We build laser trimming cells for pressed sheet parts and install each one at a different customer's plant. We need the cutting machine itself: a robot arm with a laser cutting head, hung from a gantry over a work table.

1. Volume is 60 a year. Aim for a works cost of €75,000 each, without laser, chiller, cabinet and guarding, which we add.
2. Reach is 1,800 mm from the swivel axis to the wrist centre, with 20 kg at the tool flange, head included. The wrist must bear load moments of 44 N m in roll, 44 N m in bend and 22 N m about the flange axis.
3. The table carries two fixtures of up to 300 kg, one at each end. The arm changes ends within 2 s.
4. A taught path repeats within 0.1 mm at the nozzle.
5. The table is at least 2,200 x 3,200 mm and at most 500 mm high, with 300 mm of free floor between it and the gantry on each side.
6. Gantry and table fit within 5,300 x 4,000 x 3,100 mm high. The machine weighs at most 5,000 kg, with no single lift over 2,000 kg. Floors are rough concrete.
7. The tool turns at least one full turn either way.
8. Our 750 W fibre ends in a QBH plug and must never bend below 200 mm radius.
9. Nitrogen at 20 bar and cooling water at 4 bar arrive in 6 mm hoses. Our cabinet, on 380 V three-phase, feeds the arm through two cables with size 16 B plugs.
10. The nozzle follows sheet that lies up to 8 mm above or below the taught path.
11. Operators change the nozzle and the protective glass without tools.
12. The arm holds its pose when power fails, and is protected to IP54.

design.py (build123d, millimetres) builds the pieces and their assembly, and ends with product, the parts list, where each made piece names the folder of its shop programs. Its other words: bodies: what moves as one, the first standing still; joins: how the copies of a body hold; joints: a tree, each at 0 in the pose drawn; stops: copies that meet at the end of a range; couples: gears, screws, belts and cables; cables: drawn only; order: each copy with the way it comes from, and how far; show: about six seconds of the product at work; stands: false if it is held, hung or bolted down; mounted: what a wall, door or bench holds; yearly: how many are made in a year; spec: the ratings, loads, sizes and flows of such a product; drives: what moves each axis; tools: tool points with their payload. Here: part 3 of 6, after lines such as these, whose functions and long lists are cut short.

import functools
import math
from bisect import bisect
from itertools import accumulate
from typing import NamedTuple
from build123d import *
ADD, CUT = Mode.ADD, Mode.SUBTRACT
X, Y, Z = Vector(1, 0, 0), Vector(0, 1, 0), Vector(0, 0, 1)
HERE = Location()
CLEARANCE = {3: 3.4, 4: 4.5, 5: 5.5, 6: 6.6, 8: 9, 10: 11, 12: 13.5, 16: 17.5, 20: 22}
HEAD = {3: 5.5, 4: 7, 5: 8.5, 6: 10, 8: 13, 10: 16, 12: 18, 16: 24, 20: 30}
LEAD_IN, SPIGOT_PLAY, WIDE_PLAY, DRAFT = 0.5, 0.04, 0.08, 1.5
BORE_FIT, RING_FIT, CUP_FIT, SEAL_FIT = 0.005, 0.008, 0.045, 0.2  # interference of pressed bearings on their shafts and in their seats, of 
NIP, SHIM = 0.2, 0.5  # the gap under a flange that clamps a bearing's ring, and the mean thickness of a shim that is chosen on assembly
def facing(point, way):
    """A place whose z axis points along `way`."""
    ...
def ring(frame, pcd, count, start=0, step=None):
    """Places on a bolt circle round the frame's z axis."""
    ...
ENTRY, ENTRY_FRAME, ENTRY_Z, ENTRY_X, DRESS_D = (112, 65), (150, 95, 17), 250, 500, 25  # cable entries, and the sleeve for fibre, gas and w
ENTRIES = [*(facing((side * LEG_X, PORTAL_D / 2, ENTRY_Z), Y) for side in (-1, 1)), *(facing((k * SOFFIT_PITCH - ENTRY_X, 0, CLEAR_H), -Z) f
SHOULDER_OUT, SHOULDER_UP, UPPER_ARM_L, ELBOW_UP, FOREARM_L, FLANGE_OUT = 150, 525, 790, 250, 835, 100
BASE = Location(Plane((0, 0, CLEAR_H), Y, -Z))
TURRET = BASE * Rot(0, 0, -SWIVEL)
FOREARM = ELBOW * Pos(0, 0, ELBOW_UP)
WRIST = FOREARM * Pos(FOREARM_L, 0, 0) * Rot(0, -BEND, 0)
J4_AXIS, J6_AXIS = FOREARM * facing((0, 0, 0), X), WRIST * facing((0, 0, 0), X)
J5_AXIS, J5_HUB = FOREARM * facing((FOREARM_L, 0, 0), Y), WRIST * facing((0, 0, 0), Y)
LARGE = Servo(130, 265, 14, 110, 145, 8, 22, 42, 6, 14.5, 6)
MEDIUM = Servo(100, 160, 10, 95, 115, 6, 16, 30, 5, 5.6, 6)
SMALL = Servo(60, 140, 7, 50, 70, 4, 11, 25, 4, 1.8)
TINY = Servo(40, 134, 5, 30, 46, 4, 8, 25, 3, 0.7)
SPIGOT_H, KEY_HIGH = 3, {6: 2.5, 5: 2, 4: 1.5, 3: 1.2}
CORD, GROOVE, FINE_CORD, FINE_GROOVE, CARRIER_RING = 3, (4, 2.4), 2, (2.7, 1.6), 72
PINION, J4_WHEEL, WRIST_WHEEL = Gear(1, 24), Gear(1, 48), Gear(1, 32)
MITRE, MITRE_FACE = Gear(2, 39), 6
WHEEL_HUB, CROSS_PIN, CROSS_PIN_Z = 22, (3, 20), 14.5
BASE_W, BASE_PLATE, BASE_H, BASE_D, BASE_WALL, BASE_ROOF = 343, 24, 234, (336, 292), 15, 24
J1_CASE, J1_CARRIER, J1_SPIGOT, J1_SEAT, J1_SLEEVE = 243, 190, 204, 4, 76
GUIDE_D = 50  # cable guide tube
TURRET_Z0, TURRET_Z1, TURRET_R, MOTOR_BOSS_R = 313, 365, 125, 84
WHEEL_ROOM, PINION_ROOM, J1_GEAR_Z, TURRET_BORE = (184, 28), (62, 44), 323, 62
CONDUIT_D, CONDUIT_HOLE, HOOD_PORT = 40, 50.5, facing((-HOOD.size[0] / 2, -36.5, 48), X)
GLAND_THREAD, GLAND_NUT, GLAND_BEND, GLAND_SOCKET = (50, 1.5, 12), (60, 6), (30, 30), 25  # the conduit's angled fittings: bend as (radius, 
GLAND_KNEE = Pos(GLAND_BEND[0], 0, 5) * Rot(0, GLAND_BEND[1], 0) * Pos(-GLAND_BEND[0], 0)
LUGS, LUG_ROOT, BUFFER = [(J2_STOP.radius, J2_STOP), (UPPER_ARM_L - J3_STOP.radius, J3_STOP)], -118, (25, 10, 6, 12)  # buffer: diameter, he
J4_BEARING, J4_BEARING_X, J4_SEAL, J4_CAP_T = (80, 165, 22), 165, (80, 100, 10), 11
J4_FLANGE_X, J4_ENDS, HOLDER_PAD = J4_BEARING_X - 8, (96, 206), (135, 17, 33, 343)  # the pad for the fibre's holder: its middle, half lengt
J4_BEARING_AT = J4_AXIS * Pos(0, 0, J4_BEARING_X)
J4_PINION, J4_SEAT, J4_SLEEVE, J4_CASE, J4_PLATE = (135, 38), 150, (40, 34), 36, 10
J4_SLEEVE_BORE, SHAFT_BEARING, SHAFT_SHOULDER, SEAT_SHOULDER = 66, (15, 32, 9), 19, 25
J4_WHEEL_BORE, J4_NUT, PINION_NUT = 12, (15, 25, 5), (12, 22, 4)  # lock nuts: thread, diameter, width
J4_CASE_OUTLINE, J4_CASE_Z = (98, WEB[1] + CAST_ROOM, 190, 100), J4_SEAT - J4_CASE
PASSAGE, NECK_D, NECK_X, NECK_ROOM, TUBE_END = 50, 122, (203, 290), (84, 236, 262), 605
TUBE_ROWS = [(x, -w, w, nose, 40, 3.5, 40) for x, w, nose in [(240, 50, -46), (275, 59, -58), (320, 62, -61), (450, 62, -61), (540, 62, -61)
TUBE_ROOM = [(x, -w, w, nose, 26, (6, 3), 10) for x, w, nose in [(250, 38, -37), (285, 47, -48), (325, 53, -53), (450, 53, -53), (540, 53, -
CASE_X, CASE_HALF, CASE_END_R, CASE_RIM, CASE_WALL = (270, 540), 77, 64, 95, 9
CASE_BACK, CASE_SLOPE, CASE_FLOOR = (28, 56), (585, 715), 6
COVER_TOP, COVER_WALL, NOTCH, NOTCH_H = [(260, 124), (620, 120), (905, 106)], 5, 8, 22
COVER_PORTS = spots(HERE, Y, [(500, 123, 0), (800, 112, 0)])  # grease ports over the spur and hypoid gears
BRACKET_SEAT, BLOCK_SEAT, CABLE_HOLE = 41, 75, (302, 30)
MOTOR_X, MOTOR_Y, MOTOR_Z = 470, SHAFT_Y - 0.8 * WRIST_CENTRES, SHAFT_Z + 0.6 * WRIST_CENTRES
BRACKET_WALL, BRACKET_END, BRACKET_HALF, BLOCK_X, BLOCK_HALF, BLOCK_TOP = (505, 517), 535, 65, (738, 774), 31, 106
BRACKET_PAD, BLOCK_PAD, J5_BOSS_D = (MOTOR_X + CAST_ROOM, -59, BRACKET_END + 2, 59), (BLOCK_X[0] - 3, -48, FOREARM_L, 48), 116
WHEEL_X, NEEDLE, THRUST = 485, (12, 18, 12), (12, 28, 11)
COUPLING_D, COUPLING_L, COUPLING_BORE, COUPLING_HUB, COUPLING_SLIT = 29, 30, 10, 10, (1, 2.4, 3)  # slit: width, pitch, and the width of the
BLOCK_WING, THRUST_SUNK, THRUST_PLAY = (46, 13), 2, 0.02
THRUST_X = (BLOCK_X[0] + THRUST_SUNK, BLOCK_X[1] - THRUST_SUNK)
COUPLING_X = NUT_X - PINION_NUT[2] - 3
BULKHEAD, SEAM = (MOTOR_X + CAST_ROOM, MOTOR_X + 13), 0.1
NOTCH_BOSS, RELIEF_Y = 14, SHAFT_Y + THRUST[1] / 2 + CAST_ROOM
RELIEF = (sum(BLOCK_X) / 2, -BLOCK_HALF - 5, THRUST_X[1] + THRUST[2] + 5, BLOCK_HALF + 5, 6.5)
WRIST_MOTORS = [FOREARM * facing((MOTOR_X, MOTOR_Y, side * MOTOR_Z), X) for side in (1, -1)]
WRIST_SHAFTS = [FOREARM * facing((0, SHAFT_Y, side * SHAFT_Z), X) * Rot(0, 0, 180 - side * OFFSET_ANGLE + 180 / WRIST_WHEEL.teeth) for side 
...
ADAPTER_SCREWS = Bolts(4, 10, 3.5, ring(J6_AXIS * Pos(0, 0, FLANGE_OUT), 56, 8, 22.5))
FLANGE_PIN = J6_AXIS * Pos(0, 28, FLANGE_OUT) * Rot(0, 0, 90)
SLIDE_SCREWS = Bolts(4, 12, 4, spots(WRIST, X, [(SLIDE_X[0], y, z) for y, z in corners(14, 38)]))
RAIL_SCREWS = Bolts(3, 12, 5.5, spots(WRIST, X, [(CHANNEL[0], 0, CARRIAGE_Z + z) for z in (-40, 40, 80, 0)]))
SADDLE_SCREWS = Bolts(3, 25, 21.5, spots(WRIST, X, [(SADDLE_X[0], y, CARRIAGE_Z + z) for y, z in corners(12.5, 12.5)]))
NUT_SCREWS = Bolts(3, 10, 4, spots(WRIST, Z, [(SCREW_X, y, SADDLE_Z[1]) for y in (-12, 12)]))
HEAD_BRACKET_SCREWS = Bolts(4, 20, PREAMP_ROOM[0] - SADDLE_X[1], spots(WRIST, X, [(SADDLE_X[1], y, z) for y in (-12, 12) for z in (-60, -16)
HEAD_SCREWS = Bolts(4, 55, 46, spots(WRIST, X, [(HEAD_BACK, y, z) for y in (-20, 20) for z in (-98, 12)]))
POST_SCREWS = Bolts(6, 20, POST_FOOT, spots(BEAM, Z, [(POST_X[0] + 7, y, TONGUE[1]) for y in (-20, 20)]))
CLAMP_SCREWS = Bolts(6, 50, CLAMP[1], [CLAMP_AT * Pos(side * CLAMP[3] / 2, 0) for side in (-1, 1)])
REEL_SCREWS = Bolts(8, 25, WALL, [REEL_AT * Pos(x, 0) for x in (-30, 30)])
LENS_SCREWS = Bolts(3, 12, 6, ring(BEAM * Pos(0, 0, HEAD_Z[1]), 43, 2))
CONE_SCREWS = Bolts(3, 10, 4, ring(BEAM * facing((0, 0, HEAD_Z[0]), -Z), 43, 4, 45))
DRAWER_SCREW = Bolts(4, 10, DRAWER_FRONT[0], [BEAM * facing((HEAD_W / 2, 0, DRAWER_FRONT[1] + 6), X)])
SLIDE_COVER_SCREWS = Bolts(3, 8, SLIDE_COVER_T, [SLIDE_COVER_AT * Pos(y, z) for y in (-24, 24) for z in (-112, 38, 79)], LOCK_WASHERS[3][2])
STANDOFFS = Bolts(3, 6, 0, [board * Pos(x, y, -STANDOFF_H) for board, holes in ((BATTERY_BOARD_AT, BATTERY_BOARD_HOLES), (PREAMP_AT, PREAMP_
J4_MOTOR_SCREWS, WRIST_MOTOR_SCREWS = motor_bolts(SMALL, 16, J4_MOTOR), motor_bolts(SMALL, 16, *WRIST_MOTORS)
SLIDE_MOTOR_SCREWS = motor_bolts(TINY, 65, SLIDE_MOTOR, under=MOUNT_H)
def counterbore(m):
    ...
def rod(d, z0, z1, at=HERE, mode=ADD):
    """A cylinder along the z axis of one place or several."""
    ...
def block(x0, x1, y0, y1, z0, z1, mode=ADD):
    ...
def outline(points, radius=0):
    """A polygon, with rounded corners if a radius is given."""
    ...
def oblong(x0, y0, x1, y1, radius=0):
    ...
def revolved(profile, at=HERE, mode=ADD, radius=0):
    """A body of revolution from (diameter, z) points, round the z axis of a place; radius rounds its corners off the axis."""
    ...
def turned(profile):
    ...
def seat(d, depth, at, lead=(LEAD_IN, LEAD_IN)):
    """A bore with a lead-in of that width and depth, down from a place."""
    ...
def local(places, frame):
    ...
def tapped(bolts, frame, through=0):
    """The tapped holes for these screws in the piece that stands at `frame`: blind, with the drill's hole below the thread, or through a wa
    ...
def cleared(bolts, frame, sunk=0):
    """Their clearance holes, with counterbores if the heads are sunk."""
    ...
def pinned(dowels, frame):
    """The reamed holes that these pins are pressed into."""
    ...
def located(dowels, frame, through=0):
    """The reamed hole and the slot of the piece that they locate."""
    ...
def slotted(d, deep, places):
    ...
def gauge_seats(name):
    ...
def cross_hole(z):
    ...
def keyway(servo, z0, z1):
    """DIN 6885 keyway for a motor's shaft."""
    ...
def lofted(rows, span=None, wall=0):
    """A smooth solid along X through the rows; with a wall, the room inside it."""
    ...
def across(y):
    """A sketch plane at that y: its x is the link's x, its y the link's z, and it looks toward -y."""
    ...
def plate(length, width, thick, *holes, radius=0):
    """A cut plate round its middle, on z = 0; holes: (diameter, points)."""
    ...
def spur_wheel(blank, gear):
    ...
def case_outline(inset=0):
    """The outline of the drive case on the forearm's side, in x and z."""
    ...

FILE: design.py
def case_half(inset, floor, radius):
    """The drive case from its rim down to its back; with an inset, the room in it."""
    back = [(200, CASE_BACK[0] + floor), (CASE_SLOPE[0], CASE_BACK[0] + floor), (CASE_SLOPE[1], CASE_BACK[1] + floor), (950, CASE_BACK[1] + floor)]
    side = outline([*back, (950, 120), (200, 120)])
    with BuildPart() as part:
        extrude(across(CASE_RIM) * case_outline(inset), CASE_RIM - 20, taper=DRAFT)
        extrude(side.fillet_2d(300, [v for v in side.vertices() if 200 < v.X < 950]), 100, both=True, mode=Mode.INTERSECT)
        fillet([e for e in part.edges() if e.bounding_box().max.Y < CASE_RIM - 5 and min(abs(v.Z) for v in e.vertices()) > 1 and not (e.geom_type == GeomType.LINE and abs(e.tangent_at().Z) > 0.99 and e.center().X > CASE_X[0] + 40)], radius)
    return part.part


@functools.cache
def tube_room():
    return Plane((0, 0, 0), X, Y) * lofted(TUBE_ROOM)


def forearm_skin(stock=0):
    """The forearm's outside as it leaves the sand, drawn along y."""
    with BuildPart() as part:
        add(case_half(0, 0, 9))
        add(Plane((0, 0, 0), X, Y) * lofted(TUBE_ROWS))
        revolved([(0, NECK_X[0] - stock), (NECK_D, NECK_X[0] - stock), (NECK_D, NECK_X[1] - 30), (NECK_D - 24, NECK_X[1]), (0, NECK_X[1])], facing((0, 0, 0), X))
    return part.part


def bulkhead(stock=0):
    """The rib across case and cover, with the window that the motor bracket fills."""
    with BuildPart() as part:
        block(*BULKHEAD, 20, 130, -CASE_HALF, CASE_HALF)
        half = BRACKET_HALF + SEAM - stock
        block(*BULKHEAD, BRACKET_SEAT + stock, BLOCK_TOP + SEAM - stock, -half, half, CUT)
    return part.part


def case_room(stock=0):
    """The room for the wrist drive, over the pads of its bracket, its block and the J5 bearing."""
    with BuildPart() as part:
        add(case_half(CASE_WALL, CASE_FLOOR, 3))
        for pad, floor, top in zip((BRACKET_PAD, BLOCK_PAD), CASE_BACK, (BRACKET_SEAT, BLOCK_SEAT)):
            extrude(across(floor + 4) * oblong(*pad, 8), floor + 4 - top - stock, taper=DRAFT, mode=CUT)
        rod(J5_BOSS_D, CASE_BACK[1] + 4, BLOCK_SEAT + stock, facing((FOREARM_L, 0, 0), Y), CUT)
        add(bulkhead(stock), mode=CUT)
    return part.part


def make_forearm():
    with BuildPart() as part:
        add(forearm_skin())
        add(case_room(), mode=CUT)
        add(tube_room(), mode=CUT)
        axis, wrist = facing((0, 0, 0), X), facing((FOREARM_L, 0, 0), Y)
        rod(*NECK_ROOM, axis, CUT)
        rod(PASSAGE, NECK_X[0], NECK_ROOM[1], axis, CUT)
        seat(J4_BEARING[0], J4_ENDS[1] - NECK_X[0], facing((NECK_X[0], 0, 0), -X))
        rod(CABLE_HOLE[1], 10, 50, facing((CABLE_HOLE[0], 0, 0), Y), CUT)
        seat(J5_BEARING[1], BLOCK_SEAT - J5_BEARING_Y, wrist * Pos(0, 0, BLOCK_SEAT))
        seat(J5_SEAL[1], BLOCK_SEAT - CASE_BACK[1], facing((FOREARM_L, CASE_BACK[1], 0), -Y))
        for bolts in (FOREARM_BOLTS, BRACKET_SCREWS, BLOCK_SCREWS, J5_RETAINER_SCREWS, CASE_SCREWS):
            tapped(bolts, FOREARM)
        located(FOREARM_DOWEL, FOREARM)
        pinned(BRACKET_DOWELS, FOREARM)
        pinned(BLOCK_DOWELS, FOREARM)
        gauge_seats("Forearm")
    return part.part


def cover_half(inset, wall, radius):
    top = [(x, y - wall) for x, y in COVER_TOP]
    side = Face(Wire([Edge.make_three_point_arc(*top), *Wire.make_polygon([top[-1], (top[-1][0], 50), (top[0][0], 50), top[0]], close=False).edges()]))
    with BuildPart() as part:
        extrude(across(CASE_RIM) * case_outline(inset), -35, taper=3)
        extrude(side, 100, both=True, mode=Mode.INTERSECT)
        fillet(part.faces().sort_by(Axis.Y)[-1].edges(), radius)
    return part.part


def cover_skin():
    return cover_half(0, 0, 10)


def notch_bosses():
    """They run from under the rim into the roof; the bulkhead backs the two notches at its ends."""
    with BuildPart() as part:
        for place in local(CASE_SCREWS.places, FOREARM):
            if not BULKHEAD[0] < place.position.X < BULKHEAD[1]:
                revolved([(0, -5), (NOTCH_BOSS, -5), (NOTCH_BOSS + 2, 30), (0, 30)], place)
    return part.part


def cover_room(stock=0):
    with BuildPart() as part:
        add(cover_half(CASE_WALL, COVER_WALL, 4))
        add(bulkhead(stock), mode=CUT)
        add(notch_bosses(), mode=CUT)
    return part.part


def make_forearm_cover():
    with BuildPart() as part:
        add(cover_skin())
        add(cover_room(), mode=CUT)
        extrude(across(RELIEF_Y) * oblong(*RELIEF), RELIEF_Y - CASE_RIM, mode=CUT)
        rod(6, -10, 5, COVER_PORTS, CUT)
        cleared(CASE_SCREWS, FOREARM)
        for place in local(CASE_SCREWS.places, FOREARM):
            with BuildSketch(Plane(place).offset(CASE_SCREWS.grip)):
                SlotCenterPoint((NOTCH / 2, 0), (0, 0), counterbore(CASE_SCREWS.m))
            extrude(amount=NOTCH_H, mode=CUT)
    return part.part


def make_motor_bracket():
    side = [(MOTOR_X, BRACKET_SEAT), (BRACKET_END, BRACKET_SEAT), (BRACKET_END, BRACKET_SEAT + 8), (BRACKET_WALL[1], BRACKET_SEAT + 8), (BRACKET_WALL[1], BLOCK_TOP), (BRACKET_WALL[0], BLOCK_TOP),
            (BRACKET_WALL[0], BRACKET_SEAT + 8), (MOTOR_X + 10, BRACKET_SEAT + 8), (MOTOR_X + 10, BLOCK_TOP), (MOTOR_X, BLOCK_TOP)]
    with BuildPart() as part:
        extrude(outline(side), BRACKET_HALF, both=True)
        for motor, shaft in zip(local(WRIST_MOTORS, FOREARM), local(WRIST_SHAFTS, FOREARM)):
            seat(SMALL.spigot, SMALL.pilot + 0.5, motor * Rot(180, 0, 0))
            rod(PINION.tip + 3, 0, 10, motor, CUT)
            seat(19, 5, shaft * Pos(0, 0, BRACKET_WALL[1]))
            rod(15, *BRACKET_WALL, shaft, CUT)
        tapped(WRIST_MOTOR_SCREWS, FOREARM)
        cleared(BRACKET_SCREWS, FOREARM)
        located(BRACKET_DOWELS, FOREARM, BRACKET_SCREWS.grip)
    return part.part


def make_pinion_block():
    with BuildPart() as part:
        block(*BLOCK_X, BLOCK_SEAT, BLOCK_TOP, -BLOCK_HALF, BLOCK_HALF)
        block(*BLOCK_X, BLOCK_SEAT, BLOCK_SEAT + BLOCK_WING[1], -BLOCK_WING[0], BLOCK_WING[0])
        for shaft in local(WRIST_SHAFTS, FOREARM):
            for x, outward in zip(THRUST_X, (-Z, Z)):
                rod(THRUST[1] + THRUST_PLAY, 0, THRUST_SUNK, shaft * facing((0, 0, x), outward), CUT)
                seat(NEEDLE[1], THRUST_X[1] - THRUST_X[0], shaft * facing((0, 0, x), outward))
        cleared(BLOCK_SCREWS, FOREARM)
        located(BLOCK_DOWELS, FOREARM, BLOCK_WING[1])
    return part.part


def make_wrist_wheel():
    return spur_wheel(WRIST_WHEEL_BLANK, WRIST_WHEEL)


def make_drive_shaft():
    with BuildPart() as part:
        turned(DRIVE_SHAFT)
        cross_hole(WHEEL_X + CROSS_PIN_Z)
    return part.part


def wrist_skin(stock=0):
    """The wrist body as it leaves the sand, less its core; it is drawn along z."""
    with BuildPart() as part:
        dome = [Edge.make_three_point_arc((36, WRIST_BACK + 1), (48.7, WRIST_BACK + 7), (WRIST_D / 2, WRIST_BACK + 20))]
        rest = Wire.make_polygon([(WRIST_D / 2, WRIST_BACK + 20), (WRIST_D / 2, WRIST_FRONT + stock), (0, WRIST_FRONT + stock), (0, WRIST_BACK - 2), (36, WRIST_BACK + 1)], close=False).edges()
        add(facing((0, 0, 0), X) * Solid.revolve(Plane.XZ * Face(Wire([*dome, *rest])), 360, Axis.Z))
        revolved([(0, 25), (HUB_D - 8, 27.5), (HUB_D, 32), (HUB_D, HUB_FACE + stock), (0, HUB_FACE + stock)], facing((0, 0, 0), Y))
    return part.part


def make_wrist_body():
    with BuildPart() as part:
        add(wrist_skin())
        axis, hub = facing((0, 0, 0), X), facing((0, 0, 0), Y)
        rod(HUB_D + 2, HUB_FACE, 60, hub, CUT)
        rod(*MITRE_ROOM[:1], MITRE_ROOM[1], HUB_FACE, hub, CUT)
        seat(86, WRIST_FRONT - J6_BEARING_X, axis * Pos(0, 0, WRIST_FRONT))
        rod(82, MITRE_ROOM[1] + 1, WRIST_FRONT, axis, CUT)
        rod(WRIST_SLEEVE + 0.15, SLEEVE_X[0], WRIST_FRONT, axis, CUT)
        rod(PASSAGE, WRIST_BACK - 5, WRIST_FRONT, axis, CUT)
        tapped(J5_HUB_SCREWS, WRIST)
        tapped(J6_CAP_SCREWS, WRIST)
        rod(6, -15, 1, local([WRIST_PLUG], WRIST), CUT)
        gauge_seats("Wrist body")
    return part.part


def drilled_ring(profile, frame, taps=(), clears=(), sunk=0):
    """A turned piece with its bolt circles."""
    with BuildPart() as part:
        turned(profile)
        for bolts in taps:
            tapped(bolts, frame)
        for bolts in clears:
            cleared(bolts, frame, sunk)
    return part.part


def make_wrist_sleeve():
    return plain(SLEEVE_TUBE)


def make_j5_spindle():
    with BuildPart() as part:
        add(drilled_ring(J5_SPINDLE, J5_HUB, [J5_RING_SCREWS], [J5_HUB_SCREWS], sunk=4.5))
        pinned(J5_RING_DOWELS, J5_HUB)
    return part.part


def make_j5_retainer():
    with BuildPart() as part:
        revolved(J5_RETAINER)
        hole, top = CLEARANCE[J5_RETAINER_SCREWS.m], J5_RETAINER_SCREWS.grip
        for place in local(J5_RETAINER_SCREWS.places, J5_AXIS):
            seat(hole, top, place * Pos(0, 0, top), [(SUNK_HEAD - hole) / 2] * 2)
    return part.part


def make_tool_flange():
    with BuildPart() as part:
        add(drilled_ring(TOOL_FLANGE, J6_AXIS, [MITRE_SCREWS, ADAPTER_SCREWS]))
        rod(4, -6, 0, local([FLANGE_PIN], J6_AXIS), CUT)
    return part.part


def make_j6_cap():
    with BuildPart() as part:
        add(drilled_ring(J6_CAP, J6_AXIS, clears=[J6_CAP_SCREWS], sunk=5))
        gauge_seats("J6 cap")
    return part.part


# ---- Cutting head


def make_head_adapter():
    with BuildPart() as part:
        add(drilled_ring(ADAPTER, J6_AXIS, clears=[ADAPTER_SCREWS], sunk=4.5))
        tapped(SLIDE_SCREWS, J6_AXIS, through=12)
        slotted(4, SLIDE_X[0] - FLANGE_OUT, local([FLANGE_PIN], J6_AXIS))
        gauge_seats("Head adapter")
    return part.part


def make_slide_base():
    floor, half, z0, z1 = CHANNEL
    with BuildPart() as part:
        block(*SLIDE_X, -SLIDE_HALF, SLIDE_HALF, *SLIDE_Z)
        extrude(Plane.YZ.offset(floor) * oblong(-half, z0, half, z1, 6.5), SLIDE_X[1] - floor, mode=CUT)
        for side in (-1, 1):
            extrude(across(side * SLIDE_HALF) * oblong(128, -5, 142, 75, 6), 3, both=True, mode=CUT)
        seat(19, 12, Pos(SCREW_X, 0, SLIDE_Z[1]))
        rod(14, z1, SLIDE_Z[1], Pos(SCREW_X, 0), CUT)
        rod(CABLE_PORT_D, SLIDE_X[0], floor, [facing((0, *port), X) for port in CABLE_PORTS], CUT)
        rod(STOP_PIN_D, -SLIDE_HALF, SLIDE_HALF, [facing((x, 0, z), Y) for x, z in STOP_PINS], CUT)
        cleared(SLIDE_SCREWS, WRIST, sunk=4)
        tapped(RAIL_SCREWS, WRIST, through=floor - SLIDE_X[0])
        tapped(SLIDE_MOTOR_SCREWS, WRIST)
        tapped(SLIDE_COVER_SCREWS, WRIST)
    return part.part


def make_slide_cover():
    with BuildPart() as part:
        extrude(oblong(-SLIDE_HALF, SLIDE_Z[0], SLIDE_HALF, SLIDE_Z[1], 2), SLIDE_COVER_T)
        extrude(oblong(*WINDOW, 1), SLIDE_COVER_T, mode=CUT)
        rod(GROMMET_D, 0, SLIDE_COVER_T, Pos(*GROMMET_AT), CUT)
        cleared(SLIDE_COVER_SCREWS, SLIDE_COVER_AT)
    return part.part


def make_wiper():
    """It overlaps the window through the whole stroke, and is drawn a little into the cover that it presses on."""
    lap = STROKE / 2 + 8
    with BuildPart() as part:
        extrude(oblong(-HEAD_W / 2, WINDOW[1] - lap, HEAD_W / 2, WINDOW[3] + lap, 4), WIPER_T)
        block(-SADDLE_HALF, SADDLE_HALF, *SADDLE_Z, 0, WIPER_T, CUT)
    return part.part


def make_motor_mount():
    with BuildPart() as part:
        extrude(oblong(-MOUNT_W / 2, -MOUNT_W / 2, MOUNT_W / 2, MOUNT_W / 2, 4), MOUNT_H)
        seat(TINY.spigot, TINY.pilot + 0.5, facing((0, 0, 0), -Z))
        rod(PORT_D, -MOUNT_W / 2, 0, COUPLING_PORTS, CUT)
        rod(23, 0, MOUNT_H - 3, mode=CUT)
        rod(15, 0, MOUNT_H, mode=CUT)
        cleared(SLIDE_MOTOR_SCREWS, SLIDE_MOTOR)
    return part.part


def make_saddle():
    with BuildPart() as part:
        block(*SADDLE_X, -SADDLE_HALF, SADDLE_HALF, *SADDLE_Z)
        rod(16.1, *SADDLE_Z, Pos(SCREW_X, 0), CUT)
        cleared(SADDLE_SCREWS, WRIST, sunk=25)
        tapped(NUT_SCREWS, WRIST)
        tapped(HEAD_BRACKET_SCREWS, WRIST)
    return part.part


def make_head_bracket():
    floor, half, z0, z1 = PREAMP_ROOM
    with BuildPart() as part:
        block(SADDLE_X[1], HEAD_BACK, -HEAD_W / 2, HEAD_W / 2, BRACKET_Z, HEAD_Z[1])
        block(TONGUE[0], HEAD_BACK, -HEAD_W / 2, HEAD_W / 2, HEAD_Z[1], TONGUE[1])
        extrude(Plane.YZ.offset(floor) * oblong(-half, z0, half, z1, 6.5), HEAD_BACK - floor, mode=CUT)
        rod(LEAD_HOLE, BRACKET_Z, z0, Pos(LEAD_PORT, 0), CUT)
        rod(12, z1 - HEAD_Z[1], 0, SENSOR_SOCKET, CUT)
        cleared(HEAD_BRACKET_SCREWS, WRIST)
        tapped(HEAD_SCREWS, WRIST)
        tapped(POST_SCREWS, WRIST)
        tapped(STANDOFFS.last(2), WRIST, through=floor - SADDLE_X[1])
    return part.part


def make_sleeve_post():
    """A spine between a foot, whose heel lies against the bracket's tongue, and two wings for the clamp."""
    (back, front), seat_x, half = POST_X, -CLAMP[1] / 2, HEAD_W / 2
    heel, foot, top = TONGUE[1] - POST_HEEL[1], TONGUE[1] + POST_FOOT, SLEEVE_END + CLAMP[2]
    with BuildPart() as part:
        with BuildSketch(Plane.YZ.offset(back)):
            add(oblong(-half, heel, half, top))
            for side in (-1, 1):
                add(oblong(side * POST_SPINE / 2, foot, side * HEAD_W, SLEEVE_END, POST_FILLET), mode=CUT)
        extrude(amount=seat_x - back)
        block(front, seat_x, -half, half, foot, SLEEVE_END, CUT)
        block(front + POST_HEEL[0], seat_x, -half, half, heel, foot, CUT)
        block(back, front, -half, half, heel, TONGUE[1], CUT)
        for side in (-1, 1):
            block(back, seat_x - POST_WING, side * POST_SPINE / 2, side * half, SLEEVE_END - POST_FILLET, top, CUT)
        cleared(POST_SCREWS, BEAM)
        tapped(CLAMP_SCREWS, BEAM, through=POST_WING)
    return part.part


def make_sensor_board():
    return plate(*PREAMP, 1.6, (3.2, PREAMP_HOLES))


def drawer_outline(x, play=0):
    """The drawer's slot, seen from the front."""
    wide, high, corner = DRAWER
    return Plane.YZ.offset(x) * oblong(play - wide / 2, DRAWER_Z - high / 2 + play, wide / 2 - play, DRAWER_Z + high / 2 - play, corner - play)


def make_head_body():
    with BuildPart() as part:
        extrude(Pos(0, 0, HEAD_Z[0]) * oblong(-HEAD_W / 2, -HEAD_W / 2, HEAD_W / 2, HEAD_W / 2, 2), HEAD_Z[1] - HEAD_Z[0])
        seat(LENS_D, HEAD_Z[1] - SPACER_Z, Pos(0, 0, HEAD_Z[1]))
        rod(CELL_ROOM, CELL_Z[0], SPACER_Z, mode=CUT)
        rod(GAS_BORE, *HEAD_Z, mode=CUT)
        rod(LENS_D, HEAD_Z[0], CONE_TOP + NIP, mode=CUT)
        rod(CONE_RING + 2 * FINE_CORD, HEAD_Z[0], HEAD_Z[0] + FINE_GROOVE[1], mode=CUT)
        extrude(drawer_outline(DRAWER_END), HEAD_W, mode=CUT)
        loft([drawer_outline(HEAD_W / 2 - 1), drawer_outline(HEAD_W / 2, -1)], mode=CUT)
        rod(4, -1, HEAD_W / 2, CELL_PORTS, CUT)
        rod(5, -HEAD_W / 2, 0, GAS_PORT, CUT)
        for port in WATER_PORTS:
            revolved([(0, -WATER_DEEP - 0.3 * WATER_BORE), (WATER_BORE, -WATER_DEEP), (WATER_BORE, 0), (0, 0)], port, CUT)
        rod(WATER_BORE, -HEAD_W, 0, WATER_PLUGS[0], CUT)
        rod(5, -WATER_THREAD, 0, WATER_PORTS + WATER_PLUGS, CUT)
        cleared(HEAD_SCREWS, BEAM, sunk=8)
        for bolts in (LENS_SCREWS, CONE_SCREWS, DRAWER_SCREW):
            tapped(bolts, BEAM)
    return part.part


def make_glass_drawer():
    (thick, foot, top), play = DRAWER_FRONT, 0.05
    with BuildPart() as part:
        extrude(drawer_outline(DRAWER_END + 0.2, play), HEAD_W / 2 - DRAWER_END - 0.2)
        extrude(Plane.YZ.offset(HEAD_W / 2) * oblong(2 - HEAD_W / 2, foot, HEAD_W / 2 - 2, top, 3), thick)
        rod(APERTURE - 1, GLASS_Z, top, mode=CUT)
        seat(LENS_D, GROOVE[1] + GLASS_T - play, facing((0, 0, GLASS_Z - GROOVE[1] + play), -Z))
        cleared(DRAWER_SCREW, BEAM)
    return part.part


def make_collimator_cap():
    with BuildPart() as part:
        add(drilled_ring(COLLIMATOR_CAP, BEAM, clears=[LENS_SCREWS]))
        rod(4, -2, 10, RECEIVER_LOCK, CUT)
    return part.part


def make_focus_ring():
    return drilled_ring(FOCUS_RING, BEAM)


def make_lens_cell():
    return drilled_ring(LENS_CELL, BEAM)

def make_lens_spacer():
    return drilled_ring(LENS_SPACER, BEAM)


def make_sensor_cone():
    return drilled_ring(SENSOR_CONE, BEAM, clears=[CONE_SCREWS])


def make_nozzle():
    return drilled_ring(NOZZLE, BEAM)


# ---- Bought parts, to their catalogue sizes


def plain(profile, frame=HERE, taps=(), clears=(), sunk=0):
    """A round bought part with its bolt circles."""
    with BuildPart() as part:
        revolved(profile)
        for bolts in taps:
            rod(bolts.m, -bolts.depth - 1, 0, local(bolts.places, frame), CUT)
        for bolts in clears:
            cleared(bolts, frame, sunk)
    return part.part


def sleeve(bore, d, z0, z1):
    return [(bore, z0), (d, z0), (d, z1), (bore, z1)]


@functools.cache
def screw(m, length):
    """ISO 4762 socket cap screw."""
    with BuildPart() as part:
        revolved([(0, -length), (0.8 * m, -length), (m, 0.1 * m - length), (m, 0), (HEAD[m], 0), (HEAD[m], 0.9 * m), (HEAD[m] - 0.2 * m, m), (0, m)])
        with BuildSketch(Plane.XY.offset(m)):
            RegularPolygon({3: 2.5, 4: 3, 5: 4, 6: 5, 8: 6, 10: 8, 12: 10, 16: 14, 20: 17}[m] / 2, 6, major_radius=False)
        extrude(amount=-0.55 * m, mode=CUT)
    return part.part


def set_screw(m, length):
    """ISO 4026 set screw, down from its top face."""
    with BuildPart() as part:
        revolved([(0, -length), (0.75 * m, -length), (m, 0.12 * m - length), (m, 0), (0, 0)])
        with BuildSketch():
            RegularPolygon(m / 4, 6, major_radius=False)
        extrude(amount=-0.45 * m, mode=CUT)
    return part.part


def make_nut():
    """ISO 4032 M5."""
    with BuildPart() as part:
        with BuildSketch():
            RegularPolygon(4, 6, major_radius=False)
            Circle(2.5, mode=CUT)
        extrude(amount=4.7)
    return part.part


def spring_pin(d, length):
    """ISO 8752, round its middle and closed to its hole: it springs back by a sixth of its diameter."""
    with BuildPart() as part:
        half, bore = length / 2, 0.6 * d
        revolved([(bore, -half), (0.8 * d, -half), (d, 0.2 * d - half), (d, half - 0.2 * d), (0.8 * d, half), (bore, half)])
        block(-0.06 * d, 0.06 * d, 0, d, -half, half, CUT)
    return part.part


def make_earth_lug():
    with BuildPart() as part:
        extrude(oblong(-5, -5, 11, 5, 4), LUG_T)
        rod(5.5, 10, 18, facing((0, 0, 2.75), X))
        rod(6.4, 0, LUG_T, mode=CUT)
    return part.part


def lock_washer(m):
    """Pressed flat."""
    bore, d, thick = LOCK_WASHERS[m]
    with BuildPart() as part:
        revolved(sleeve(bore, d, 0, thick))
        rod(0.3 * m, 0, thick, ring(HERE, d, 8), CUT)
    return part.part


def dowel(d, length):
    return plain([(0, 0), (0.8 * d, 0), (d, 0.1 * d), (d, length - 0.1 * d), (0.8 * d, length), (0, length)])


def inner_ring(bore, d, width):
    return plain(sleeve(bore, bore + 0.32 * (d - bore), 0, width))


def outer_ring(bore, d, width):
    """The outer ring, with the rolling bodies and seals set back from its faces."""
    race, lip = bore + 0.32 * (d - bore) + 0.06, d - 0.32 * (d - bore)
    return plain([(race, 0.4), (lip, 0.4), (lip, 0), (d, 0), (d, width), (lip, width), (lip, width - 0.4), (race, width - 0.4)])


def make_needle_bearing():
    """The drawn cup, with its needles as one ring."""
    bore, d, width = NEEDLE
    return plain([(bore + 0.8, 0), (d + CUP_FIT, 0), (d + CUP_FIT, width), (bore + 0.8, width), (bore + 0.8, width - 1.5), (bore + 0.04, width - 1.5), (bore + 0.04, 1.5), (bore + 0.8, 1.5)])


def make_housing_washer():
    """A thrust bearing's fixed washer, with its balls and cage."""
    return plain([(14, 0), (THRUST[1], 0), (THRUST[1], 3.9), (26.5, 3.9), (26.5, 7.04), (14, 7.04)])


def make_shaft_washer():
    return plain(sleeve(THRUST[0], THRUST[1] - 0.2, 7.1, THRUST[2]))


def make_j4_bearing_inner():
    bore, _, width = J4_BEARING
    with BuildPart() as part:
        revolved(sleeve(bore, 114, 0, width))
        rod(J4_RING_SCREWS.m, -width, 0, local(J4_RING_SCREWS.places, J4_BEARING_AT), CUT)
    return part.part


def make_j4_bearing_outer():
    """With the rollers and seals set back from its faces."""
    _, d, width = J4_BEARING
    return plain([(114.06, 0.5), (134, 0.5), (134, 0), (d, 0), (d, width), (134, width), (134, width - 0.5), (114.06, width - 0.5)], J4_BEARING_AT, clears=[J4_BEARING_SCREWS], sunk=6)


def lock_nut(bore, d, width):
    """A bearing lock nut with four slots; z = 0 is the face that bears."""
    with BuildPart() as part:
        revolved([(bore, 0), (d - 4, 0), (d, 1.2), (d, width), (bore, width)])
        with Locations(*ring(HERE, d, 4)):
            Box(4, 3.5, 3 * width, mode=CUT)
    return part.part


def sunk_screw(m, length):
    """ISO 10642, down from its top face."""
    with BuildPart() as part:
        revolved([(0, -length), (0.8 * m, -length), (m, 0.1 * m - length), (m, (m - SUNK_HEAD) / 2), (SUNK_HEAD, 0), (0, 0)])
        with BuildSketch():
            RegularPolygon(m / 3, 6, major_radius=False)
        extrude(amount=-0.44 * m, mode=CUT)
    return part.part


def make_buffer():
    d, high, m, stud = BUFFER
    return plain([(0, -stud), (m, -stud), (m, 0), (d, 0), (d, high - 1), (d - 2, high), (0, high)])


def split_bush(d, length, holes):
    """A slit rubber insert that grips leads; holes: (diameter, place). It is drawn as squeezed."""
    with BuildPart() as part:
        rod(d, 0, length)
        for size, at in holes:
            rod(size, 0, length, Pos(*at), CUT)
    return part.part


def o_ring(bore, cord):
    with BuildPart() as part:
        Torus((bore + cord) / 2, cord / 2)
    return part.part


def make_conduit_gland():
    """An angled fitting on a sheet that lies below z = 0; its socket locks in the conduit's corrugations."""
    d, _, long = GLAND_THREAD
    with BuildPart() as part:
        revolved([(CONDUIT_D, -long), (d, -long), (d, 0), (d + 8, 0), (d + 8, 5), (CONDUIT_D, 5)])
        with BuildSketch(Plane.XY.offset(5)):
            Circle(d / 2)
            Circle(CONDUIT_D / 2, mode=CUT)
        revolve(axis=Axis((GLAND_BEND[0], 0, 5), Y), revolution_arc=GLAND_BEND[1])
        revolved(sleeve(CONDUIT_D, d + 2, 0, GLAND_SOCKET), GLAND_KNEE)
    return part.part


def make_gland_nut():
    with BuildPart() as part:
        with BuildSketch():
            RegularPolygon(GLAND_NUT[0] / 2, 6, major_radius=False)
            Circle(GLAND_THREAD[0] / 2, mode=CUT)
        extrude(amount=GLAND_NUT[1])
    return part.part


def make_cable_entry():
    long, wide, thick = ENTRY_FRAME
    with BuildPart() as part:
        extrude(oblong(-long / 2, -wide / 2, long / 2, wide / 2, 6), thick)
        extrude(Pos(0, 0, thick) * oblong(-ENTRY[0] / 2, -ENTRY[1] / 2, ENTRY[0] / 2, ENTRY[1] / 2, 2), -2, mode=CUT)
        rod(DRESS_D, 0, thick, mode=CUT)
        cleared(ENTRY_SCREWS.first(4), ENTRIES[0], sunk=5)
    return part.part


def make_dress_holder():
    (x, _, z), radius = HOLDER_RING.position, (HOLDER_BORE + HOLDER_CORD) / 2
    with BuildPart() as part:
        extrude(oblong(-15, -31, x + 8, 31, 4), HOLDER_SCREWS.grip)
        block(x - 7, x + 7, -10, 10, 0, z - radius + 2)
        with Locations(HOLDER_RING):
            Torus(radius, HOLDER_CORD / 2)
        cleared(HOLDER_SCREWS, HOLDER_AT)
    return part.part


def make_sleeve_clamp():
    long, high, wide, _ = CLAMP
    with BuildPart() as part:
        extrude(oblong(-long / 2, -wide / 2, long / 2, wide / 2, 2), high)
        rod(DRESS_D, -wide, wide, facing((0, 0, high / 2), Y), CUT)
        cleared(CLAMP_SCREWS, CLAMP_AT)
    return part.part


def make_sleeve_reel():
    with BuildPart() as part:
        revolved([(0, -REEL_W / 2), (REEL_D, -REEL_W / 2), (REEL_D, REEL_W / 2), (0, REEL_W / 2)], facing((0, 0, -REEL_DROP), Y), radius=8)
        extrude(oblong(-45, -25, 45, 25, 5), -25)
        rod(20, -80, 0, REEL_MOUTH)
        rod(REEL_SCREWS.m, -REEL_SCREWS.depth - 1, 0, local(REEL_SCREWS.places, REEL_AT), CUT)
    return part.part


def make_rope_eye():
    (bore, flange, long), seat_z = ROPE_EYE, ENTRY_FRAME[2] - 2
    with BuildPart() as part:
        revolved([(bore, 0), (DRESS_D, 0), (DRESS_D, seat_z), (flange, seat_z), (flange, long), (bore, long)])
        fillet(part.edges().filter_by(GeomType.CIRCLE).sort_by(SortBy.RADIUS)[:2], 6.5)
    return part.part


def make_rope_stop():
    with BuildPart() as part:
        Sphere(15)
        rod(ROPE_D, -15, 15, mode=CUT)
    return part.part


def make_sleeve_hanger():
    with BuildPart() as part:
        revolved(sleeve(DRESS_D, DRESS_D + 12, -HANGER_L / 2, HANGER_L / 2), facing((0, 0, 0), X))
        with Locations(facing((0, 0, HANGER_EYE[0]), Y)):
            Torus(HANGER_EYE[1], 2.5)
    return part.part


def shaft_seal(bore, d, width):
    step = (d - bore) / 4
    return plain([(bore + step, 0), (d + SEAL_FIT, 0), (d + SEAL_FIT, width), (d - step, width), (d - step, 0.3 * width), (bore + 2 * step, 0.3 * width), (bore + step, 0.8 * width), (bore, 0.7 * width), (bore, 0.55 * width)])


def servo_stations(servo):
    """Where the windings end, where the brake ends, and the rotor's diameter."""
    return -round(0.62 * servo.length), -round(0.84 * servo.length), round(0.45 * servo.width)


def servo_section(servo, fluted):
    half = servo.width / 2 - fluted * servo.width * 0.025
    with BuildSketch(mode=Mode.PRIVATE) as sketch:
        Rectangle(2 * half, 2 * half)
        Circle(servo.pcd / 2 + 1.25 * servo.m, mode=Mode.INTERSECT)
        with PolarLocations(servo.pcd / 2 + fluted * 10, 4, 45):
            if fluted:
                SlotOverall(HEAD[servo.m] + 22, HEAD[servo.m] + 2, mode=CUT)
            else:
                Circle(CLEARANCE[servo.m] / 2, mode=CUT)
    return sketch.sketch


def servo_plug(servo):
    """Where the power lead leaves the motor's keyed plug."""
    return Vector(0, -0.475 * servo.width - 0.16 * servo.width, servo_stations(servo)[0] + 0.14 * servo.width)


def servo_stator(servo):
    windings, _, rotor = servo_stations(servo)
    with BuildPart() as part:
        extrude(servo_section(servo, False), -servo.flange)
        extrude(Pos(0, 0, -servo.flange) * servo_section(servo, True), windings + servo.flange)
        rod(servo.spigot - SPIGOT_PLAY, 0, servo.pilot)
        plug, size = servo_plug(servo), 0.12 * servo.width
        block(-size, size, plug.Y, 0, plug.Z - size, plug.Z + size)
        rod(rotor + 1, windings + 8, -servo.flange - 8, mode=CUT)
        rod(servo.shaft + 0.06, windings, servo.pilot, mode=CUT)
    return part.part


def servo_rotor(servo):
    windings, brake, rotor = servo_stations(servo)
    with BuildPart() as part:
        rod(servo.shaft, brake - 8, servo.reach)
        rod(rotor, windings + 8.1, -servo.flange - 8.1)
        if servo is not TINY:
            block(0, servo.shaft / 2 + KEY_HIGH[servo.key], -servo.key / 2, servo.key / 2, 0.3 * servo.reach, servo.reach - 2)
        if servo in (LARGE, MEDIUM):
            rod(6 if servo is LARGE else 5, servo.reach - 14, servo.reach, mode=CUT)
    return part.part


def servo_brake(servo):
    windings, brake, _ = servo_stations(servo)
    with BuildPart() as part:
        extrude(Pos(0, 0, windings) * servo_section(servo, True), brake - windings)
        rod(servo.shaft + 0.5, brake, windings, mode=CUT)
    return part.part


def servo_encoder(servo):
    brake, d = servo_stations(servo)[1], min(0.8 * servo.width + 4, servo.pcd - HEAD[servo.m] - 2)
    with BuildPart() as part:
        revolved([(0, -servo.length), (0.85 * d, -servo.length), (d, 0.1 * d - servo.length), (d, brake), (servo.shaft + 2, brake), (servo.shaft + 2, brake - 10), (0, brake - 10)])
        block(-0.1 * d, 0.1 * d, -0.6 * d, -0.4 * d, brake - 0.2 * d - 2, brake - 2)
    return part.part


def reducer_case(unit, bolts, frame):
    """The pin housing, with the outer races of the two main bearings and the seal's seat."""
    race, top, body, root = unit.carrier + 0.1, unit.thick, unit.body - WIDE_PLAY, unit.body - 2 * GROOVE[1]
    groove = [(body, -2 * GROOVE[0]), (root, -2 * GROOVE[0]), (root, -GROOVE[0]), (body, -GROOVE[0])]
    return plain([(race, -unit.deep), (body, -unit.deep), *groove, (body, 0), (unit.flange, 0), (unit.flange, top), (unit.carrier + 20, top), (unit.carrier + 20, top - 10), (race, top - 10), (race, 0), (race + 8, 0),
                  (race + 8, -20), (race, -20)], frame, clears=[bolts], sunk=10)


def reducer_carrier(unit, bolts, frame):
    """The output carrier with its cranks and discs."""
    d, wide = unit.carrier, CARRIER_RING + 2 * CORD
    groove = [(wide, unit.out), (wide, unit.out - GROOVE[1]), (wide - 2 * GROOVE[0], unit.out - GROOVE[1]), (wide - 2 * GROOVE[0], unit.out)]
    return plain([(unit.gear + 1, 2 - unit.deep), (d, 2 - unit.deep), (d, -19.9), (d + 7, -19.9), (d + 7, -0.1), (d - WIDE_PLAY, -0.1), (d - WIDE_PLAY, unit.out), *groove, (unit.gear + 1, unit.out)],
                 frame, taps=[bolts])


def input_gear(unit, servo, bolts, frame):
    with BuildPart() as part:
        add(plain([(servo.shaft, 8), (unit.gear, 8), (unit.gear, servo.reach + 10), (unit.gear - 14, servo.reach + 14), (unit.gear - 14, servo.reach + bolts.grip - 12), (unit.gear, servo.reach + bolts.grip - 12),
                   (unit.gear, servo.reach + bolts.grip), (0, servo.reach + bolts.grip), (0, servo.reach), (servo.shaft, servo.reach)], frame, clears=[bolts]))
        keyway(servo, 8, servo.reach)
    return part.part


def make_j1_case():
    race, spigot, z0 = J1_CARRIER + 0.1, J1_SPIGOT - WIDE_PLAY, BASE_H + 2
    groove = [(J1_SPIGOT + 2 * GROOVE[0], TURRET_Z0), (J1_SPIGOT + 2 * GROOVE[0], TURRET_Z0 - GROOVE[1]), (spigot, TURRET_Z0 - GROOVE[1])]
    return plain([(J1_CARRIER + 14, z0), (J1_CASE, z0), (J1_CASE, TURRET_Z0), *groove, (spigot, TURRET_Z0 + SPIGOT_H - 0.5), (race, TURRET_Z0 + SPIGOT_H - 0.5), (race, 295), (race + 10, 295),
                  (race + 10, 262), (race, 262), (race, z0 + 10), (J1_CARRIER + 14, z0 + 10)], TURRET, clears=[J1_CASE_BOLTS], sunk=11)


def make_j1_carrier():
    d, z0 = J1_CARRIER, BASE_H - J1_SEAT
    groove = [(GUIDE_D + 0.2, z0 + FINE_GROOVE[0]), (GUIDE_D + 2 * FINE_GROOVE[1], z0 + FINE_GROOVE[0]), (GUIDE_D + 2 * FINE_GROOVE[1], z0)]
    return plain([*groove, (d - WIDE_PLAY, z0), (d - WIDE_PLAY, 262.1), (d + 9, 262.1), (d + 9, 294.9), (d, 294.9), (d, TURRET_Z0), (J1_SLEEVE + 0.1, TURRET_Z0), (J1_SLEEVE + 0.1, 300), (J1_SLEEVE + 9, 300), (J1_SLEEVE + 9, 285),
                  (J1_SLEEVE + 0.1, 285), (J1_SLEEVE + 0.1, 255), (GUIDE_D + 0.2, 255)], BASE, taps=[J1_CARRIER_BOLTS])


def make_j1_centre_gear():
    d = J1_SLEEVE
    return plain([(GUIDE_D + 1, 256), (d, 256), (d, 285.1), (d + 8, 285.1), (d + 8, 299.9), (d, 299.9), (d, J1_GEAR_Z), (54, J1_GEAR_Z), (54, J1_GEAR_Z + 6), (GUIDE_D + 1, J1_GEAR_Z + 6)], TURRET, taps=[J1_WHEEL_SCREWS])


def make_j4_ring_gear():
    bore, web = J4_BEARING[0], J4_BEARING_X - J4_RING_SCREWS.grip
    return plain([(bore, web), (107, web), (107, 145.5), (132, 145.5), (132, J4_FLANGE_X), (bore, J4_FLANGE_X)], J4_AXIS, clears=[J4_RING_SCREWS])


def make_j4_hypoid_pinion():
    d, end, top = SHAFT_BEARING[0], J4_CASE_Z + 4, J4_SEAT + J4_SLEEVE[1]
    step = end + J4_WHEEL_BLANK[-1][1]
    with BuildPart() as part:
        revolved([(0, end), (J4_WHEEL_BORE, end), (J4_WHEEL_BORE, step), (d, step), (d, top + SHIM), (SHAFT_SHOULDER, top + SHIM), (SHAFT_SHOULDER, top + 10), (20, top + 12), (18, top + 29), (0, top + 29)])
        cross_hole(end + CROSS_PIN_Z)
    return part.part


def make_j5_ring_gear():
    """Its bore centres it, and two dowels drive it in radial slots; its hub clamps the bearing's inner ring; the web to the rim is 5 mm thick or more."""
    nose, low = J5_BEARING[0] - 1, J5_RING_SEAT + NIP
    with BuildPart() as part:
        add(plain([(38, low), (nose, low), (nose, J5_CLAMP_Y), (68, J5_CLAMP_Y), (78, 77), (78, 80.2), (96, 80.2), (96, HYPOID_FACE), (76, HYPOID_FACE), (68, 85), (68, J5_RING_HUB), (38, J5_RING_HUB)],
                  J5_HUB, clears=[J5_RING_SCREWS], sunk=4))
        slotted(J5_RING_DOWELS.d, J5_RING_HUB - J5_RING_SEAT, local(J5_RING_DOWELS.places, J5_HUB))
    return part.part


def wrist_pinion(tip):
    """A hypoid pinion on its hardened and ground shaft, which is threaded for the lock nut."""
    d, x0, x1 = NEEDLE[0], COUPLING_X - COUPLING_HUB, THRUST_X[1] + THRUST[2] + SHIM
    return plain([(0, x0), (COUPLING_BORE, x0), (COUPLING_BORE, COUPLING_X + 1), (d, COUPLING_X + 1), (d, x1), (20, x1), (20, x1 + 2.5), (11, x1 + 3), (11, tip - 15), (12, tip - 14), (11, tip), (0, tip)])


def make_j6_ring_gear():
    """Pressed and keyed on the cross shaft; a stud in the shaft's end thread draws it on, so that the bearings take none of the force."""
    bore, low, key = SHAFT_BEARING[0] - 0.02, J5_END + SHIM, CROSS_KEY[0]
    with BuildPart() as part:
        revolved([(bore, low), (SHAFT_SHOULDER, low), (28, low + 1), (28, 81.5), (66, 81.5), (66, HYPOID_FACE), (50, HYPOID_FACE), (48, 85), (28, 85), (28, CROSS_SHAFT_END), (bore, CROSS_SHAFT_END)])
        block(0, SHAFT_BEARING[0] / 2 + KEY_HIGH[key] + 0.3, -key / 2, key / 2, low, CROSS_SHAFT_END, CUT)
    return part.part


def make_cross_key(width=CROSS_KEY[0]):
    """DIN 6885 A, along z round its middle; it stands on x = 0."""
    with BuildPart() as part:
        with BuildSketch(Plane.YZ):
            SlotOverall(CROSS_KEY[1], width, rotation=90)
        extrude(amount=CROSS_KEY[0])
    return part.part


def mitre_rim():
    """The toothed rim of a mitre gear whose apex is the origin, as (diameter, z): from the root at the toe, over the tips, to the root at the heel."""
    toe = 1 - MITRE_FACE / (MITRE.radius * math.sqrt(2))
    at = lambda high, scale: (scale * (2 * MITRE.radius + high * math.sqrt(2)), scale * (MITRE.radius - high / math.sqrt(2)))
    root, tip = -1.25 * MITRE.module, MITRE.module
    return [(at(root, toe)[0] + 1, at(root, toe)[1]), at(tip, toe), at(tip, 1), at(2 * root, 1)]


def mitre_teeth(first):
    """Cuts the gaps, the first of them that many pitches from x. They have the form of a spur gear's on the back cone, and narrow toward the apex."""
    module, pitch = MITRE.module, MITRE.radius * math.sqrt(2)
    involute = lambda r: math.tan(a := math.acos(pitch * math.cos(math.radians(20)) / r)) - a
    half = lambda r: ((math.pi * module / 2 + MITRE.backlash) / (2 * pitch) - involute(pitch) + involute(r)) * r
    point = lambda high, side, scale: Vector(MITRE.radius + high / math.sqrt(2), side * half(pitch + high), MITRE.radius - high / math.sqrt(2)) * scale
    highs = [k * module for k in (-1.25, 0, 1.25)]
    ends = [Wire([*(Edge.make_three_point_arc(*(point(high, side, scale) for high in highs)) for side in (-1, 1)), *(Edge.make_line(point(high, -1, scale), point(high, 1, scale)) for high in highs[::2])]) for scale in (0.86, 1.02)]
    gap = Solid.make_loft(ends, ruled=True)
    add([Rot(0, 0, (k + first) * 360 / MITRE.teeth) * gap for k in range(MITRE.teeth)], mode=CUT)


def make_mitre_pinion():
    rim, d = mitre_rim(), SHAFT_BEARING[0]
    with BuildPart() as part:
        revolved([(0, rim[0][1]), *rim, (rim[-1][0], 44), (SHAFT_SHOULDER, 44), (SHAFT_SHOULDER, HUB_FACE), (d, HUB_FACE), (d, CROSS_SHAFT_END), (0, CROSS_SHAFT_END)])
        mitre_teeth(0)
        add(CROSS_KEY_AT * make_cross_key(CROSS_KEY[0] - KEY_FIT), mode=CUT)
        rod(J6_RING_SCREW.m, CROSS_SHAFT_END - 13, CROSS_SHAFT_END, mode=CUT)
    return part.part


def make_mitre_gear():
    """Its spigot enters the J6 bearing, whose inner ring it clamps, and has a step for the O-ring that runs on the wrist's sleeve, 12% squeezed."""
    rim, bore, step, floor = mitre_rim(), WRIST_SLEEVE + SLEEVE_PLAY, WRIST_SLEEVE + 1.76 * FINE_CORD, MITRE_END - FINE_GROOVE[0]
    with BuildPart() as part:
        revolved([(bore, rim[0][1]), *rim, (74, 46), (74, J6_BEARING_X), (70, J6_BEARING_X), (70, MITRE_END), (step, MITRE_END), (step, floor), (bore, floor)])
        mitre_teeth(0.5)
        cleared(MITRE_SCREWS, J6_AXIS, sunk=10)
    return part.part


def coupling(bores, nose, d, length):
    """A rigid clamp coupling; its nose bears on the bearing at z = 0, and so sets the end play."""
    with BuildPart() as part:
        revolved([(bores[0], 0), (nose, 0), (nose, 4), (d, 4), (d, length), (bores[0], length)])
        rod(bores[1], length / 2 + 1, length, mode=CUT)
    return part.part


def make_shaft_coupling():
    """Between its two clamp hubs lie four slits, each with its bridges square to the last one's."""
    wide, pitch, bridge = COUPLING_SLIT
    with BuildPart() as part:
        revolved(sleeve(COUPLING_BORE, COUPLING_D, 0, COUPLING_L))
        rod(COUPLING_D / 2, COUPLING_HUB, COUPLING_L - COUPLING_HUB, mode=CUT)
        with Locations(*(Pos(0, 0, COUPLING_L / 2 + (k - 1.5) * pitch) * Rot(0, 0, 90 * k + turn) * Pos((COUPLING_D + bridge) / 2, 0) for k in range(4) for turn in (0, 180))):
            Box(COUPLING_D, 2 * COUPLING_D, wide, mode=CUT)
    return part.part


def make_rail():
    with BuildPart() as part:
        half = [(7.5, 0), (7.5, 4.5), (6.3, 5.8), (6.3, 6.8), (7.5, 8), (7.5, 10)]
        extrude(across(RAIL_Z[1]) * outline(half + [(-x, y) for x, y in half[::-1]]), RAIL_Z[1] - RAIL_Z[0])
        cleared(RAIL_SCREWS, RAIL_AT, sunk=5)
    return part.part


def make_carriage():
    with BuildPart() as part:
        block(-16, 16, -29.4, 29.4, 4, 16)
        half = [(7.53, 0), (7.53, 4.5), (6.33, 5.8), (6.33, 6.8), (7.53, 8), (7.53, 10.05)]
        extrude(Plane.XZ * outline(half + [(-x, y) for x, y in half[::-1]]), 30, both=True, mode=CUT)
        rod(3, -4.5, 0, local(SADDLE_SCREWS.places, RAIL_AT), CUT)
    return part.part


def make_ball_screw():
    return plain([(0, -50), (8, -50), (8, SLIDE_Z[1] - 12), (6, SLIDE_Z[1] - 12), (6, SLIDE_Z[1] + 18), (0, SLIDE_Z[1] + 18)])


def make_ball_nut():
    with BuildPart() as part:
        revolved([(8.06, -20), (16, -20), (16, 0), (31, 0), (31, 4), (8.06, 4)])
        block(-10, 10, -20, 20, -20, 4, Mode.INTERSECT)
        cleared(NUT_SCREWS, NUT_AT)
    return part.part


def lens(sizes):
    """Its flat face lies on z = 0."""
    with BuildPart() as part:
        rod(sizes.d - 0.05, 0, sizes.edge)
        rim, top = (sizes.clear / 2, sizes.edge), (0, sizes.thick)
        crown = Edge.make_tangent_arc(top, X, rim)
        revolve(Plane.XZ * Face(Wire([crown, *Wire.make_polygon([rim, (0, sizes.edge), top], close=False).edges()])), Axis.Z)
    return part.part


def make_receiver():
    """QBH standard: the plug's two pins go down their slots and turn under the lock ring, whose springs press the plug onto its seat."""
    shank, thread_d, (pins_z, turn) = RECEIVER_D - SPIGOT_PLAY, FOCUS_THREAD[0], BAYONET
    with BuildPart() as part:
        revolved([(12, 44), (shank, 44), (shank, CAP_TOP + 2), (thread_d, CAP_TOP + 2), (thread_d, 81), (shank, 81), (shank, 84), (34, 84), (34, 102), (16, 102), (16, FIBRE_TIP), (12, FIBRE_TIP)])
        block(-6, 6, RECEIVER_FLAT, RECEIVER_D, 54, 66, CUT)
        for start in (0, 180):
            add(Rot(0, 0, start - 14) * Solid.revolve(Plane.XZ * oblong(7, pins_z - 1.6, 11.5, pins_z + 1.53), turn + 28, Axis.Z), mode=CUT)
            add(Rot(0, 0, start + turn - 14) * Solid.revolve(Plane.XZ * oblong(7, pins_z, 11.5, 102), 28, Axis.Z), mode=CUT)
    return part.part


def make_fibre_plug():
    with BuildPart() as part:
        revolved([(0, FIBRE_TIP), (15.95, FIBRE_TIP), (15.95, 103), (22, 103), (22, 150), (12, 165), (12, PLUG_TOP), (0, PLUG_TOP)])
        rod(3, -11, 11, facing((0, 0, BAYONET[0]), X))
        rod(8, -12, 0, PLUG_NIPPLES)
    return part.part


BALL_PLUNGER_D = 4  # thread, M
BALL_PLUNGER_L = 9  # body length, without the nose
BALL_PLUNGER_NOSE = 2.5  # ball diameter
BALL_PLUNGER_S = 0.8  # stroke; the nose stands out as far
BALL_PLUNGER_SLOT = 0.6  # screwdriver slot's width; 0 with a hexagon socket
BALL_PLUNGER_HEX = 0  # hexagon socket across flats; 0 with a slot
BALL_PLUNGER_DEEP = 0.7  # depth of the slot or socket


def make_ball_plunger_body():
    r = BALL_PLUNGER_NOSE / 2
    lip = 0.12 * r
    mouth = math.sqrt(r * r - max(0, r - BALL_PLUNGER_S - lip) ** 2) + 0.02
    with BuildPart() as body:
        with Locations((0, 0, -BALL_PLUNGER_L / 2)):
            Cylinder(BALL_PLUNGER_D / 2, BALL_PLUNGER_L)
        chamfer(body.edges().filter_by(GeomType.CIRCLE), 0.08 * BALL_PLUNGER_D)
        with Locations((0, 0, -lip / 2)):
            Cylinder(mouth, lip, mode=Mode.SUBTRACT)  # rolled in, keeps the ball
        with Locations((0, 0, -lip - 0.3 * BALL_PLUNGER_L)):
            Cylinder(r + 0.05, 0.6 * BALL_PLUNGER_L, mode=Mode.SUBTRACT)  # room for the spring
        if BALL_PLUNGER_SLOT:
            with Locations((0, 0, BALL_PLUNGER_DEEP / 2 - BALL_PLUNGER_L)):
                Box(2 * BALL_PLUNGER_D, BALL_PLUNGER_SLOT, BALL_PLUNGER_DEEP, mode=Mode.SUBTRACT)
        else:
            with BuildSketch(Plane.XY.offset(-BALL_PLUNGER_L)):
                RegularPolygon(BALL_PLUNGER_HEX / 2, 6, major_radius=False)
            extrude(amount=BALL_PLUNGER_DEEP, mode=Mode.SUBTRACT)
    return body.part


def make_ball_plunger_ball():
    with BuildPart() as ball:
        with Locations((0, 0, BALL_PLUNGER_S - BALL_PLUNGER_NOSE / 2)):
            Sphere(BALL_PLUNGER_NOSE / 2)
    return ball.part


def make_elbow_fitting():
    """Its body swivels on the thread; the hose enters against x."""
    with BuildPart() as part:
        add(nipple(5, [(8, 0), (8, 4), (10, 4), (10, 15)], 2.5))
        rod(2.5, 10, 15)
        rod(9.5, 0, HOSE_PORT.position.X, facing((0, 0, HOSE_PORT.position.Z), X))
        rod(4, -HOSE_PORT.position.X - 2, 0, HOSE_PORT, CUT)
        rod(2.5, -5, 10, mode=CUT)
        rod(HOSE_D, -12, 0, HOSE_PORT, CUT)
    return part.part

def make_grommet():
    """In a sheet that stands on z = 0."""
    d, lip, t = GROMMET_D, GROMMET_D + 3, SLIDE_COVER_T
    with BuildPart() as part:
        revolved([(0, -2), (lip, -2), (lip, 0), (d, 0), (d, t), (lip, t), (lip, t + 2), (0, t + 2)])
        for size, at in zip(HEAD_LEADS, GROMMET_HOLES):
            rod(size, -2, t + 2, Pos(*at), CUT)
    return part.part
